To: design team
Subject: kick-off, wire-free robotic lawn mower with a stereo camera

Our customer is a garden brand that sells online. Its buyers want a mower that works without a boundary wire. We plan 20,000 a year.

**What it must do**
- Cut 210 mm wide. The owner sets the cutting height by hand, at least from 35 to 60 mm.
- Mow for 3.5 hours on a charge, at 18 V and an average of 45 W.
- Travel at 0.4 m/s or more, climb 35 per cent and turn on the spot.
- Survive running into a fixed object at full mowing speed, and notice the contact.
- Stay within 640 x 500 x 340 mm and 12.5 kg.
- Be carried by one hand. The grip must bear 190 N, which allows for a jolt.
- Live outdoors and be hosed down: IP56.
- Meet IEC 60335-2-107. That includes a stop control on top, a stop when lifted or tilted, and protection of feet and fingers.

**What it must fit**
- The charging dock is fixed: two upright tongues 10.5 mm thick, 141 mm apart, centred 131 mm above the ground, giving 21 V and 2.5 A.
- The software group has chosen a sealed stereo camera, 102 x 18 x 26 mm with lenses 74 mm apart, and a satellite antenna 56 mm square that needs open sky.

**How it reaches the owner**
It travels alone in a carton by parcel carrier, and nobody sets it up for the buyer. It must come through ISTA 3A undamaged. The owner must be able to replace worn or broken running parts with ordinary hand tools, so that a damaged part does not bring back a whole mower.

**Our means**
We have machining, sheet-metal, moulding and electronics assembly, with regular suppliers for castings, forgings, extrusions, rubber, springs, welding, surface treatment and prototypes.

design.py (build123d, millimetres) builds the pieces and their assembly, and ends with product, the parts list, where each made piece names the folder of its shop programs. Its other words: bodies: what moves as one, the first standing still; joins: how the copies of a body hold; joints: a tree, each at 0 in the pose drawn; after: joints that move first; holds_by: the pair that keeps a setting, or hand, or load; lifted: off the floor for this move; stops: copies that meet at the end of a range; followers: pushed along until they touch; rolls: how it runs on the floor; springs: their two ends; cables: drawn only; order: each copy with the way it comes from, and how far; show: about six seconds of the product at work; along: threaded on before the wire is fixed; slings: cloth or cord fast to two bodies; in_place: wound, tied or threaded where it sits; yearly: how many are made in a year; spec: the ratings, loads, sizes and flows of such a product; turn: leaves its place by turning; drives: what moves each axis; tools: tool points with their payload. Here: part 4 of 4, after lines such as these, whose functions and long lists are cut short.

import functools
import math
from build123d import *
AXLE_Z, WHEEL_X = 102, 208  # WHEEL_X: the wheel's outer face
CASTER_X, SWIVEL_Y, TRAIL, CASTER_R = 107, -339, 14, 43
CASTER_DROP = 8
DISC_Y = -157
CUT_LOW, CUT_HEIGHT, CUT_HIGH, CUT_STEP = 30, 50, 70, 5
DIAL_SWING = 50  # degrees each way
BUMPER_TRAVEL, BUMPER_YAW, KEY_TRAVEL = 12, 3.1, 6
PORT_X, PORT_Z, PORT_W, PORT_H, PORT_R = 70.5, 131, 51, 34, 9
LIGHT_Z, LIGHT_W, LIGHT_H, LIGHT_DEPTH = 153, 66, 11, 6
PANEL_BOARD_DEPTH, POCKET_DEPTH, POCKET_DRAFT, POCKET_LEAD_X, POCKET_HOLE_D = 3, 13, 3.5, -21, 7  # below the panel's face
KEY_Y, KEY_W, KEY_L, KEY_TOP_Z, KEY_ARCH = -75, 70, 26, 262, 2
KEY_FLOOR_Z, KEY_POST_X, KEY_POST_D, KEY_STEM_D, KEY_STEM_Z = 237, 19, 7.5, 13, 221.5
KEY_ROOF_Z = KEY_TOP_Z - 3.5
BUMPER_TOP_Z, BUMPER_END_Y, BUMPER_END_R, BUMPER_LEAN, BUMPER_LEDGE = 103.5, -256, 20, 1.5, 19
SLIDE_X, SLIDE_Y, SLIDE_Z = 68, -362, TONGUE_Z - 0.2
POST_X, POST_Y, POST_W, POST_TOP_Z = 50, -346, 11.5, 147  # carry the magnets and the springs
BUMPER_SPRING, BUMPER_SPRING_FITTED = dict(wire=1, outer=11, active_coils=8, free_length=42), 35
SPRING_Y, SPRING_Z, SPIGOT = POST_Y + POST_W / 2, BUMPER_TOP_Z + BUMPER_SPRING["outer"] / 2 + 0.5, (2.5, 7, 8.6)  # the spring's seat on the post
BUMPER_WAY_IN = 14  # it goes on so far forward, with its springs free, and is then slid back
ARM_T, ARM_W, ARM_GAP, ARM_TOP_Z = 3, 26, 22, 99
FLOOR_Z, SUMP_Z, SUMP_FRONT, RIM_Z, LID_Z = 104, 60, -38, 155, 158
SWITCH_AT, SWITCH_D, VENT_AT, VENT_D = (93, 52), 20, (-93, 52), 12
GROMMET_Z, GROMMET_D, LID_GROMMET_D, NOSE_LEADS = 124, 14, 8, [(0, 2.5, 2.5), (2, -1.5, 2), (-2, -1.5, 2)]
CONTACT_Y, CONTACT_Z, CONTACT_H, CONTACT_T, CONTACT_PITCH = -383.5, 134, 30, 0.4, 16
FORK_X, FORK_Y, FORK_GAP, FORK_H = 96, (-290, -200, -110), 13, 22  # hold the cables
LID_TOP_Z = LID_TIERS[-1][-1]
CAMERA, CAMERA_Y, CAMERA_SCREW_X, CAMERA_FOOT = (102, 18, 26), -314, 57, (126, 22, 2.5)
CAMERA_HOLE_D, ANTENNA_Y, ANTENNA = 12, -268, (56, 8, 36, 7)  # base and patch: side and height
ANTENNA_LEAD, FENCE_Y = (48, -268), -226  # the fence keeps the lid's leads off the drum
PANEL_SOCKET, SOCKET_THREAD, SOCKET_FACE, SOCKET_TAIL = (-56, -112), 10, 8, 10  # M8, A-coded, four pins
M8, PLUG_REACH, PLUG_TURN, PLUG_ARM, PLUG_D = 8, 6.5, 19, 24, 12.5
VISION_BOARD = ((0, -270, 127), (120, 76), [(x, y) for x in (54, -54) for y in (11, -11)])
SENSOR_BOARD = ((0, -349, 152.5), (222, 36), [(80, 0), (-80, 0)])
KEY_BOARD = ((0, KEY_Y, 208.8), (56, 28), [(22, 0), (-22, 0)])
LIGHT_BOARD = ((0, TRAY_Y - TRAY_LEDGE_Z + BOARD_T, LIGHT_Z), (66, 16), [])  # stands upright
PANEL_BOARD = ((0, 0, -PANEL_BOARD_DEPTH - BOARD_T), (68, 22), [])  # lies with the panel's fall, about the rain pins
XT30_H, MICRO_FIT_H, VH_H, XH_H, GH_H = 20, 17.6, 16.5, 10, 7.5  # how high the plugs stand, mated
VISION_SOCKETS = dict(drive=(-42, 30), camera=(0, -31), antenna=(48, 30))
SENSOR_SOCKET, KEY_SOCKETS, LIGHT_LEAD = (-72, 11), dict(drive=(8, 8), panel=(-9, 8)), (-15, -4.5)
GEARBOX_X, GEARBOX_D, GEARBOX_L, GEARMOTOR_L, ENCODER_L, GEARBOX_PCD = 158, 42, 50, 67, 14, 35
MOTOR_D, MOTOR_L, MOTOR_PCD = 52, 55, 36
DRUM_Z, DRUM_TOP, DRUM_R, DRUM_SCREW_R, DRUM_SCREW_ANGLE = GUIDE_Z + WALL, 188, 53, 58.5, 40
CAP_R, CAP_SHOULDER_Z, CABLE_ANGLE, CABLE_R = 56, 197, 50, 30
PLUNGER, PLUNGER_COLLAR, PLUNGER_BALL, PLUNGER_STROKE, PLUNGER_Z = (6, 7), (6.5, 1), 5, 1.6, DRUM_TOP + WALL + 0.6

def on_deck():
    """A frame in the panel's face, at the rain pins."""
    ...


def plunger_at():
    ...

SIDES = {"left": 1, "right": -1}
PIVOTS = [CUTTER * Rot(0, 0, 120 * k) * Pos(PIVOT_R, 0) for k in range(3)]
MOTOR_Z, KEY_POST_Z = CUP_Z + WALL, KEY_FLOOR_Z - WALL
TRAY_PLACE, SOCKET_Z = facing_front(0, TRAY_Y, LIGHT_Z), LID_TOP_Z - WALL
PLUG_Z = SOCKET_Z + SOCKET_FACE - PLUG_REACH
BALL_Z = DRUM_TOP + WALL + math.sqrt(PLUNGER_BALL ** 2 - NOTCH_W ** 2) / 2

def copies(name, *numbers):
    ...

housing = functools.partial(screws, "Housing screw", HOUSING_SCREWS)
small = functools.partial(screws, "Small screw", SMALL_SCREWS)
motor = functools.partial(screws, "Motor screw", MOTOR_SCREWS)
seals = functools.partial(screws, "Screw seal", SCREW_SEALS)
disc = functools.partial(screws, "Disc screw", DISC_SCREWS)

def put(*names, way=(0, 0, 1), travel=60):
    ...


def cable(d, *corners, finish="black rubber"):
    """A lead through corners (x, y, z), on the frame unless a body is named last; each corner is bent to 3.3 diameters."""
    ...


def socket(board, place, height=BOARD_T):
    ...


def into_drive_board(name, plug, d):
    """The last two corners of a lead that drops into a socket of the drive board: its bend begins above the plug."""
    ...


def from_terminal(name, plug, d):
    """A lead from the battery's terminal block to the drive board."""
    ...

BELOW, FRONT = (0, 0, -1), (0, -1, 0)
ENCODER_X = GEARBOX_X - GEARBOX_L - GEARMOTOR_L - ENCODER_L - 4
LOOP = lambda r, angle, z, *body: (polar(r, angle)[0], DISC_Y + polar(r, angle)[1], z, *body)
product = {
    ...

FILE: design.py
    "bodies": {
        "frame": ["Tub-1"],
        **{f"{side} wheel": [f"{name}-{n}" for name in ("Gearmotor shaft", "Wheel hub", "Wheel body", "Tyre", "Hub cover", "Washer")]
           + copies("Wheel bearing inner", 2 * n - 1, 2 * n) + small(f"{side} cover") + motor(f"{side} wheel") for n, side in enumerate(SIDES, 1)},
        **{f"{side} caster": [*(f"{name}-{n}" for name in ("Caster arm", "Caster stem", "Stem clip", "Caster magnet", "Shoulder screw", "Lock nut")),
                              *copies("Caster bearing inner", 2 * n - 1, 2 * n), *copies("Caster spacer", 2 * n - 1, 2 * n)]
           for n, side in enumerate(SIDES, 1)},
        **{f"{side} caster wheel": [f"Caster wheel-{n}", f"Caster cap-{n}", *copies("Caster bearing outer", 2 * n - 1, 2 * n), *small(f"{side} caster")]
           for n, side in enumerate(SIDES, 1)},
        "dial": ["Dial-1", "Drum cap-1", "Height drum-1", *small("drum")],
        "detent ball": ["Plunger ball-1"],
        "cutter": ["Motor cup-1", "Blade motor-1", "Blade seal-1", "Blade shield-1", *motor("blade motor"), *seals("blade motor"), *housing("shield")],
        "disc": ["Blade motor shaft-1", "Disc hub-1", "Set screw-1", "Blade disc-1", "Washer-3", *disc("disc", "hub"),
                 *copies("Insert", 1, 2, 3), *copies("Blade screw", 1, 2, 3)],
        **{f"blade {n}": [f"Blade-{n}"] for n in (1, 2, 3)},
        "bumper": ["Bumper-1", *copies("Bumper magnet", 1, 2)],
        "stop key": ["Stop key-1", "Magnet-1", *copies("Washer", 4, 5), *housing("stop key")]},
    "joins": [
        ["Top panel-1", "Shell-1", "glue"], ["Camera window-1", "Shell-1", "glue"], ["Light diffuser-1", "Shell-1", "glue"],
        ["Handle face-1", "Handle-1", "weld"], ["Antenna-1", "Lid-1", "glue"],
        ["Panel board-1", "Shell-1", "glue"], ["Rain sensor-1", "Panel board-1", "solder"],  # the sensor is also sealed into its hole in the panel
        ["Light board-1", "Light tray-1", "glue"], ["Potting-1", "Light tray-1", "glue"],
        ["Dial-1", "Drum cap-1", "snap"], ["Dial seal-1", "Lid-1", "press"], ["Plunger-1", "Lid-1", "glue"],
        ["Blade seal-1", "Motor cup-1", "press"], ["Magnet-1", "Stop key-1", "glue"], ["Battery pad-1", "Battery-1", "glue"],
        ["Main switch-1", "Tub-1", "snap"], ["Vent-1", "Tub-1", "snap"], ["Vision processor-1", "Vision board-1", "solder"],
        ["Thermal pad-1", "Vision processor-1", "glue"],
        [*disc("hub"), "Blade motor shaft-1", "glue"],  # thread lock, which every M4 screw has and which a key undoes
        *([*motor(f"{side} wheel"), f"Gearmotor shaft-{n}", "glue"] for n, side in enumerate(SIDES, 1)),
        *([f"Insert-{n}", "Blade disc-1", "press"] for n in (1, 2, 3)),  # knurled and melted in
        *([f"Swivel bush-{n}", "Tub-1", "press"] for n in (1, 2, 3, 4)),
        *(join for n in (1, 2) for join in (
            [f"Lens glass-{n}", "Camera window-1", "glue"], [f"Bumper magnet-{n}", "Bumper-1", "glue"], [f"Tyre-{n}", f"Wheel body-{n}", "overmould"],
            [f"Caster magnet-{n}", f"Caster stem-{n}", "glue"], [f"Shaft seal-{n}", f"Motor flange-{n}", "press"],
            [f"Caster stem-{n}", f"Caster arm-{n}", "stake"], [f"Stem clip-{n}", f"Caster stem-{n}", "snap"], [f"Lens seal-{n}", "Camera window-1", "glue"],
            [f"Stem cap-{n}", "Tub-1", "press"])),  # rubber that is stretched over its tower
        *(join for k in (1, 2, 3, 4) for n in [(k + 1) // 2] for join in (
            [f"Wheel bearing inner-{k}", f"Gearmotor shaft-{n}", "press"],  # a push fit on the h6 shaft
            [f"Wheel bearing outer-{k}", f"Motor flange-{n}", "press"], [f"Caster bearing outer-{k}", f"Caster wheel-{n}", "press"]))],
    "joints": [
        *(joint for side, s in SIDES.items() for joint in (
            {"name": f"{side} wheel", "type": "hinge", "on": "frame", "moves": f"{side} wheel", "at": [s * GEARBOX_X, 0, AXLE_Z], "axis": [1, 0, 0]},
            {"name": f"{side} swivel", "type": "turn-slide", "on": "frame", "moves": f"{side} caster", "at": [s * CASTER_X, SWIVEL_Y, ARM_TOP_Z],
             "axis": [0, 0, -1], "range": [0, CASTER_DROP], "lifted": True},
            {"name": f"{side} caster wheel", "type": "hinge", "on": f"{side} caster", "moves": f"{side} caster wheel",
             "at": [s * CASTER_X, SWIVEL_Y + s * TRAIL, CASTER_R], "axis": [1, 0, 0]})),
        {"name": "dial", "type": "hinge", "on": "frame", "moves": "dial", "at": [0, DISC_Y, DRUM_Z], "axis": [0, 0, -1], "range": [-DIAL_SWING, DIAL_SWING],
         "holds_by": ["Plunger ball-1", "Drum cap-1"]},
        {"name": "detent", "type": "slide", "on": "frame", "moves": "detent ball", "at": [*plunger_at(), BALL_Z], "axis": [0, 0, 1],
         "range": [-0.2, PLUNGER_STROKE - 0.2]},
        {"name": "cutting height", "type": "slide", "on": "frame", "moves": "cutter", "at": [0, DISC_Y, CUT_HEIGHT], "axis": [0, 0, 1],
         "range": [CUT_LOW - CUT_HEIGHT, CUT_HIGH - CUT_HEIGHT]},
        {"name": "blade disc", "type": "hinge", "on": "cutter", "moves": "disc", "at": [0, DISC_Y, CUT_HEIGHT + MOTOR_Z], "axis": [0, 0, 1]},
        *({"name": f"blade {n}", "type": "hinge", "on": "disc", "moves": f"blade {n}", "at": list(pivot.position), "axis": [0, 0, 1]}
          for n, pivot in enumerate(PIVOTS, 1)),
        {"name": "bumper", "type": "turn-slide", "on": "frame", "moves": "bumper", "at": [0, SLIDE_Y, BUMPER_TOP_Z], "axis": [0, 1, 0], "about": [0, 0, 1],
         "range": {"slide": [0, BUMPER_TRAVEL], "turn": [-BUMPER_YAW, BUMPER_YAW]}, "after": {"bumper.slide": BUMPER_TRAVEL / 3}},
        {"name": "stop key", "type": "slide", "on": "frame", "moves": "stop key", "at": [0, KEY_Y, KEY_FLOOR_Z], "axis": [0, 0, -1], "range": [0, KEY_TRAVEL]}],
    "stops": [
        *({"joint": "dial", "at": end, "between": ["Drum cap-1", "Lid-1"]} for end in (-DIAL_SWING, DIAL_SWING)),
        {"joint": "bumper.slide", "at": 0, "between": ["Bumper-1", "Bumper slider-2"]}, {"joint": "bumper.slide", "at": BUMPER_TRAVEL, "between": ["Bumper-1", "Tub-1"]},
        {"joint": "stop key", "at": 0, "between": ["Washer-4", "Shell-1"]}, {"joint": "stop key", "at": KEY_TRAVEL, "between": ["Stop key-1", "Shell-1"]},
        *(stop for n, side in enumerate(SIDES, 1) for stop in (
            {"joint": f"{side} swivel.slide", "at": 0, "between": [f"Caster stem-{n}", f"Swivel bush-{n + 2}"]},
            {"joint": f"{side} swivel.slide", "at": CASTER_DROP, "between": [f"Stem clip-{n}", f"Swivel bush-{n}"]}))],
    "followers": [{"joint": "cutting height", "between": ["Motor cup-1", "Height drum-1"], "toward": -1},
                  {"joint": "detent", "between": ["Plunger ball-1", "Drum cap-1"], "toward": -1}],
    "slings": [["Bellows-1", "frame", "cutter"]],  # a rubber bellows that is clamped to both, folds and never comes taut
    "springs": [
        *({"copy": f"Key spring-{n}", "from": ["frame", [x, KEY_Y, KEY_FLOOR_Z]], "to": ["stop key", [x, KEY_Y, KEY_ROOF_Z]]}
          for n, x in enumerate((KEY_POST_X, -KEY_POST_X), 1)),
        *({"copy": f"Bumper spring-{n}", "from": ["frame", [x, SPRING_Y + BUMPER_SPRING_FITTED, SPRING_Z]], "to": ["bumper", [x, SPRING_Y, SPRING_Z]]}
          for n, x in enumerate((POST_X, -POST_X), 1))],
    "rolls": {"along": [0, -1, 0], "wheels": [pair for n, side in enumerate(SIDES, 1)
                                              for pair in ([f"{side} wheel", f"Tyre-{n}"], [f"{side} caster wheel", f"Caster wheel-{n}"])]},
    "drives": [
        *({"joint": f"{side} wheel", "by": [f"Gearmotor-{n}", f"Gearmotor shaft-{n}"], "rated": 5, "peak": 6.4, "speed": 270, "brake": False}
          for n, side in enumerate(SIDES, 1)),
        {"joint": "blade disc", "by": ["Blade motor-1", "Blade motor shaft-1"], "rated": 0.2, "peak": 0.36, "speed": 18000, "brake": False}],
    "tools": [{"on": "Blade disc-1", "at": [0, DISC_Y, CUT_HEIGHT], "payload_kg": 0}],
    # Rails: 18 V 15 A from the battery's terminal block, through a fuse on the drive board and then the main switch;
    #   21 V 2.5 A from the dock, through a shunt, a switch that the controller closes while the pack's thermistor allows it, and a diode;
    #   18 V for the drives, behind the stop circuit; 5 V 3 A and 3.3 V 0.5 A from converters, which the battery or the dock feeds.
    # Stop circuit: two latches, which the stop key, a broken lead or the controller (lift, tilt, watchdog) clears, and only a new start sets.
    #   Either one cuts the drives' rail and drops two relays, which short the windings of all three motors, also with the main switch off.
    # Wheel motors: one H-bridge each (limited to 3.6 A), with their encoders on the controller, by the two six-core leads.
    # Blade motor: a three-phase driver with its own dead time (limited to 7 A), with the Hall sensors on the controller, by the eight-core lead.
    # Lift and bump: linear Hall sensors on the sensor board, by its six-core lead; a bump is seen after 2 mm. Stop key: two more on the key board.
    # Touch keys, status lamps and rain pins: panel board, by the sealed plug on the lid and the key board's lead. Buzzer: on the drive board.
    # Lamps: light board, by its lead, which is fused and dead while they are off.
    # Camera (USB, 5 V) and antenna (coaxial, 3.3 V): vision board, which has 5 V and a serial line from the drive board.
    "cables": [
        cable(4.5, *from_terminal("battery", XT30_H, 4.5), finish="red rubber"), cable(2, *from_terminal("thermistor", GH_H, 2)),
        cable(4, (*SWITCH_AT, SUMP_Z + 22), (*SWITCH_AT, 140), (88, 40, 184), *into_drive_board("switch", XT30_H, 4), finish="red rubber"),
        *(cable(4, (s * ENCODER_X, -8, AXLE_Z), (s * 9, -8, AXLE_Z), (s * 9, -30, 134), (s * 9, -82, 134), (s * 9, -82, 181),
                *into_drive_board(side, MICRO_FIT_H, 4)) for side, s in SIDES.items()),
        cable(4.5, LOOP(14, CABLE_ANGLE + 215, CUT_HEIGHT + MOTOR_Z + MOTOR_L, "cutter"), LOOP(14, CABLE_ANGLE + 215, 156, "cutter"),
              LOOP(CABLE_R + 3, CABLE_ANGLE + 135, 160, "cutter"), LOOP(CABLE_R + 3, CABLE_ANGLE + 70, 166), LOOP(CABLE_R, CABLE_ANGLE, 172),
              LOOP(CABLE_R, CABLE_ANGLE, 206), (46, -98, 206), *into_drive_board("blade", MICRO_FIT_H, 4.5)),  # half a turn takes up the cutter's stroke
        cable(3, socket(SENSOR_BOARD, SENSOR_SOCKET, 0), socket(SENSOR_BOARD, SENSOR_SOCKET, -GH_H - 10), (-FORK_X - 3, -305, 127),
              (-FORK_X - 3, -95, 125), (-FORK_X - 3, -38, 168), *into_drive_board("sensor", GH_H, 3)),
        cable(2.5, *((LIGHT_LEAD[0], y, LIGHT_Z + LIGHT_LEAD[1]) for y in (LIGHT_BOARD[0][1], -387)), (-16, -387, 126), (-18, -408, 126),
              (0, -408, GROMMET_Z + 2.5), (0, -340, GROMMET_Z + 2.5), (-10, -316, 122), (-FORK_X + 2, -316, 122),
              (-FORK_X + 2, -75, 120), (-FORK_X + 2, -48, 166), *into_drive_board("light", GH_H, 2.5)),
        *(cable(2, (s * PORT_X, CONTACT_Y - CONTACT_T / 2, CONTACT_Z - CONTACT_H / 2 - 4), (s * 58, -392, 110), (s * 2, -394, GROMMET_Z - 1.5),
                (s * 2, -340, GROMMET_Z - 1.5), (10 + 2 * s, -316 - 2 * s, 122), (FORK_X + 2 * s, -316 - 2 * s, 122), (FORK_X + 2 * s, -70, 121),
                (FORK_X + 2 * s, -42 + 5 * s, 174), *((x, y + 2 * s, z) for x, y, z in into_drive_board("charge", VH_H, 2)),
                finish=colour) for s, colour in ((1, "red rubber"), (-1, "black rubber"))),
        cable(3.5, socket(VISION_BOARD, VISION_SOCKETS["drive"]), socket(VISION_BOARD, VISION_SOCKETS["drive"], 28), (-84, -205, 155), (-92, -80, 175),
              (-92, 27, 175), *into_drive_board("vision", XH_H, 3.5)),
        # The three leads from the lid lie in loops, long enough to be plugged in while it rests on a stand above the spindle
        cable(3.5, (0, CAMERA_Y, LID_TOP_Z), (0, CAMERA_Y, 195), (-50, -300, 195), (-50, -235, 195), (-15, -235, 190),
              socket(VISION_BOARD, VISION_SOCKETS["camera"], 55), socket(VISION_BOARD, VISION_SOCKETS["camera"])),
        cable(2, (ANTENNA[0] / 2, ANTENNA_Y, LID_TOP_Z + 6), (38, ANTENNA_Y, LID_TOP_Z + 11), (*ANTENNA_LEAD, LID_TOP_Z + 11), (*ANTENNA_LEAD, 192),
              (50, -320, 190), (20, -320, 190), (20, -235, 185), socket(VISION_BOARD, VISION_SOCKETS["antenna"], 50),
              socket(VISION_BOARD, VISION_SOCKETS["antenna"])),
        cable(3, socket(KEY_BOARD, KEY_SOCKETS["drive"], 0), socket(KEY_BOARD, KEY_SOCKETS["drive"], -21), (4, 16, 187), (-40, 16, 180),
              *into_drive_board("key", GH_H, 3)),
        cable(3, (*PANEL_SOCKET, SOCKET_Z - SOCKET_TAIL), (*PANEL_SOCKET, 190), socket(KEY_BOARD, KEY_SOCKETS["panel"], -19),
              socket(KEY_BOARD, KEY_SOCKETS["panel"], 0)),
        cable(3.5, *(tuple((on_deck() * Pos(POCKET_LEAD_X, 0, z)).position) for z in (PANEL_BOARD[0][2], -30)), (-28, -210, 224),
              *((PANEL_SOCKET[0], y, PLUG_Z + PLUG_TURN) for y in (-210, PANEL_SOCKET[1] - PLUG_ARM)))],  # its loop lets the shell be lifted, and the plug be reached
    "order": [
        put("Tub-1"), put(copies("Swivel bush", 1, 2)), put(copies("Swivel bush", 3, 4), "Main switch-1", "Vent-1", way=BELOW),
        put("Nose grommet-1", way=FRONT), put("Terminal block-1"), put(small("terminal")),
        {"group": "light", "steps": [put("Light tray-1"), put("Light board-1", way=(0, 1, 0)), {"put": ["Potting-1"], "in_place": "poured"}]},
        put("@light", way=FRONT), put(copies("Charging contact", 1, 2), way=FRONT), put(copies("Contact screw", 1, 2, 3, 4), small("light"), way=FRONT),
        *(step for n, (side, s) in enumerate(SIDES.items(), 1) for out, inside in [((s, 0, 0), (-s, 0, 0))] for step in (
            {"group": f"{side} drive", "steps": [
                put(f"Motor flange-{n}"),
                *(put(f"Wheel bearing outer-{k}", f"Wheel bearing inner-{k}", way=inside) for k in (2 * n, 2 * n - 1)),
                put(f"Gearmotor-{n}", f"Gearmotor shaft-{n}", way=inside, travel=80), put(seals(f"{side} gearbox"), way=out),
                put(motor(f"{side} gearbox"), way=out), put(f"Shaft seal-{n}", way=out),  # over a sleeve that covers the shaft's flat
                put(f"Flange O-ring-{n}", way=inside, travel=130)]},
            put(f"@{side} drive", way=out, travel=130), put(housing(f"{side} flange"), way=out))),
        put("Bellows-1", travel=90), put("Guide-1", travel=70), put(housing("guide"), travel=80), put("Height drum-1", travel=80),
        {"group": "cutter", "steps": [put("Motor cup-1"), put("Blade seal-1", travel=100), put("Blade motor-1", "Blade motor shaft-1", travel=120),
                                      put(seals("blade motor"), way=BELOW), put(motor("blade motor"), way=BELOW)]},
        put("@cutter", travel=140), put("Drum cap-1"), put(small("drum")),
        {"group": "bumper", "steps": [put("Bumper-1"), put(copies("Bumper magnet", 1, 2)), put(copies("Bumper spring", 1, 2), way=(0, 1, 0))]},
        {"put": ["@bumper"], "path": [[0, -BUMPER_WAY_IN, 0], [0, 0, -130]]},
        put(copies("Bumper slider", 1, 2, 3), way=BELOW), put(copies("Bumper screw", 1, 2, 3), way=BELOW),
        *(step for n, (side, s) in enumerate(SIDES.items(), 1) for arm, cap in [((-s, 0, 0), (s, 0, 0))] for step in (
            {"group": f"{side} arm", "steps": [put(f"Caster arm-{n}"), put(f"Caster stem-{n}"), put(f"Caster magnet-{n}")]},
            put(f"@{side} arm", way=BELOW, travel=110), {"put": [f"Stem clip-{n}"], "path": [[0, 14, 0], [0, 0, 30]]}, put(f"Stem cap-{n}"),
            {"group": f"{side} caster", "steps": [
                put(f"Caster wheel-{n}"), put(f"Caster bearing outer-{2 * n - 1}", f"Caster bearing inner-{2 * n - 1}", way=cap),
                put(f"Shoulder screw-{n}", way=cap), put(f"Caster spacer-{2 * n - 1}", way=arm),
                put(f"Caster bearing outer-{2 * n}", f"Caster bearing inner-{2 * n}", way=arm), put(f"Caster spacer-{2 * n}", way=arm)]},
            put(f"@{side} caster", way=cap, travel=40), put(f"Lock nut-{n}", way=arm, travel=30), put(f"Caster cap-{n}", way=cap, travel=30),
            put(small(f"{side} caster"), way=cap, travel=30))),
        {"group": "vision", "steps": [put("Vision board-1"), put("Vision processor-1"), put("Thermal pad-1")]},
        put("@vision"), put("Sensor board-1", "Drive board-1"), put(copies("Spreader spacer", 1, 2, 3, 4)), put("Heat spreader-1"),
        put(copies("Spreader screw", 1, 2, 3, 4), small("drive board", "sensor board")), put("Rim seal-1"),
        {"group": "lid", "steps": [
            put("Lid-1"), put("Dial seal-1", "Camera O-ring-1", "Antenna-1", "Lid grommet-1"), put("Plunger-1", "Plunger ball-1", way=BELOW),
            put("Panel socket-1", way=BELOW), put("Socket nut-1"),
            put("Key board-1", way=BELOW), put(copies("Short screw", 1, 2), way=BELOW), put("Stereo camera-1"), put(housing("camera"))]},
        put("@lid", travel=130), put(housing("lid")),
        {"group": "handle", "steps": [put("Handle-1"), put("Handle face-1", way=FRONT)]},
        {"group": "window", "steps": [put("Camera window-1"), put(copies("Lens glass", 1, 2), way=FRONT), put(copies("Lens seal", 1, 2), way=(0, 1, 0))]},
        {"group": "controls", "steps": [put("Panel board-1"), put("Rain sensor-1")]},
        {"group": "key", "steps": [put("Stop key-1"), put("Magnet-1", way=BELOW)]},
        {"group": "shell", "steps": [
            put("Shell-1"), put("Light diffuser-1", way=FRONT), put("Panel grommet-1", way=BELOW), put("@controls"), put("Top panel-1"),
            put(copies("Key spring", 1, 2)), put("@key"), put(copies("Washer", 4, 5), way=BELOW), put(housing("stop key"), way=BELOW),
            put("@handle"), put(housing("handle"), way=BELOW)]},
        put("Panel plug-1"),  # while the shell rests on a stand above the lid
        put("@shell", travel=240), put(copies("Shell screw", *range(1, 7)), way=BELOW), put("@window", way=FRONT, travel=100), put("Dial-1"),
        *(step for n, (side, s) in enumerate(SIDES.items(), 1) for out in [(s, 0, 0)] for step in (
            put(f"Wheel hub-{n}", way=out),
            {"group": f"{side} wheel", "steps": [put(f"Wheel body-{n}"), put(f"Tyre-{n}", way=out)]},  # they leave the mould as one
            put(f"@{side} wheel", way=out), put(f"Washer-{n}", way=out), put(motor(f"{side} wheel"), way=out), put(f"Hub cover-{n}", way=out),
            put(small(f"{side} cover"), way=out))),
        put("Disc hub-1", way=BELOW), put("Washer-3", way=BELOW), put(disc("hub"), way=BELOW), put("Set screw-1", way=(1, 0, 0), travel=20),
        put("Blade shield-1", way=BELOW), put(housing("shield"), way=BELOW),
        {"group": "disc", "steps": [put("Blade disc-1"), put(copies("Insert", 1, 2, 3), way=BELOW), put(copies("Blade", 1, 2, 3), way=BELOW),
                                    put(copies("Blade screw", 1, 2, 3), way=BELOW)]},
        put("@disc", way=BELOW), put(disc("disc"), way=BELOW),
        {"group": "battery", "steps": [put("Battery-1"), put("Battery pad-1")]},
        put("@battery", way=BELOW, travel=100), put("Hatch gasket-1", way=BELOW), put("Battery hatch-1", way=BELOW), put(housing("hatch"), way=BELOW)],
    "show": [
        {"move": {"dial": -DIAL_SWING}, "seconds": 0.8},
        {"move": {"roll": 60, "right swivel.turn": 180, "blade disc": 360}, "seconds": 0.6},
        {"move": {"roll": 500, "blade disc": 2160}, "seconds": 2, "steady": True},
        {"move": {"bumper.slide": BUMPER_TRAVEL}, "seconds": 0.3},
        {"move": {"bumper.slide": 0, "roll": 300, "left swivel.turn": 180, "right swivel.turn": 360, "blade disc": 3240}, "seconds": 1.2},
        {"move": {"stop key": KEY_TRAVEL}, "seconds": 0.3},
        {"move": {"stop key": 0, "dial": DIAL_SWING}, "seconds": 1}],
    "spec": {"grams": 11000, "volts": 18, "watts": 45, "ip": 56, "run_hours": 3.5,
             "loads": [{"on": "Handle-1", "newtons": 190, "way": [0, 0.8, 0.6], "at": [0, 80, 291]},  # carried nose down, with a jolt
                       {"on": "Handle-1", "newtons": 110, "way": [0, 0, 1], "at": [0, 80, 291]}]},
}
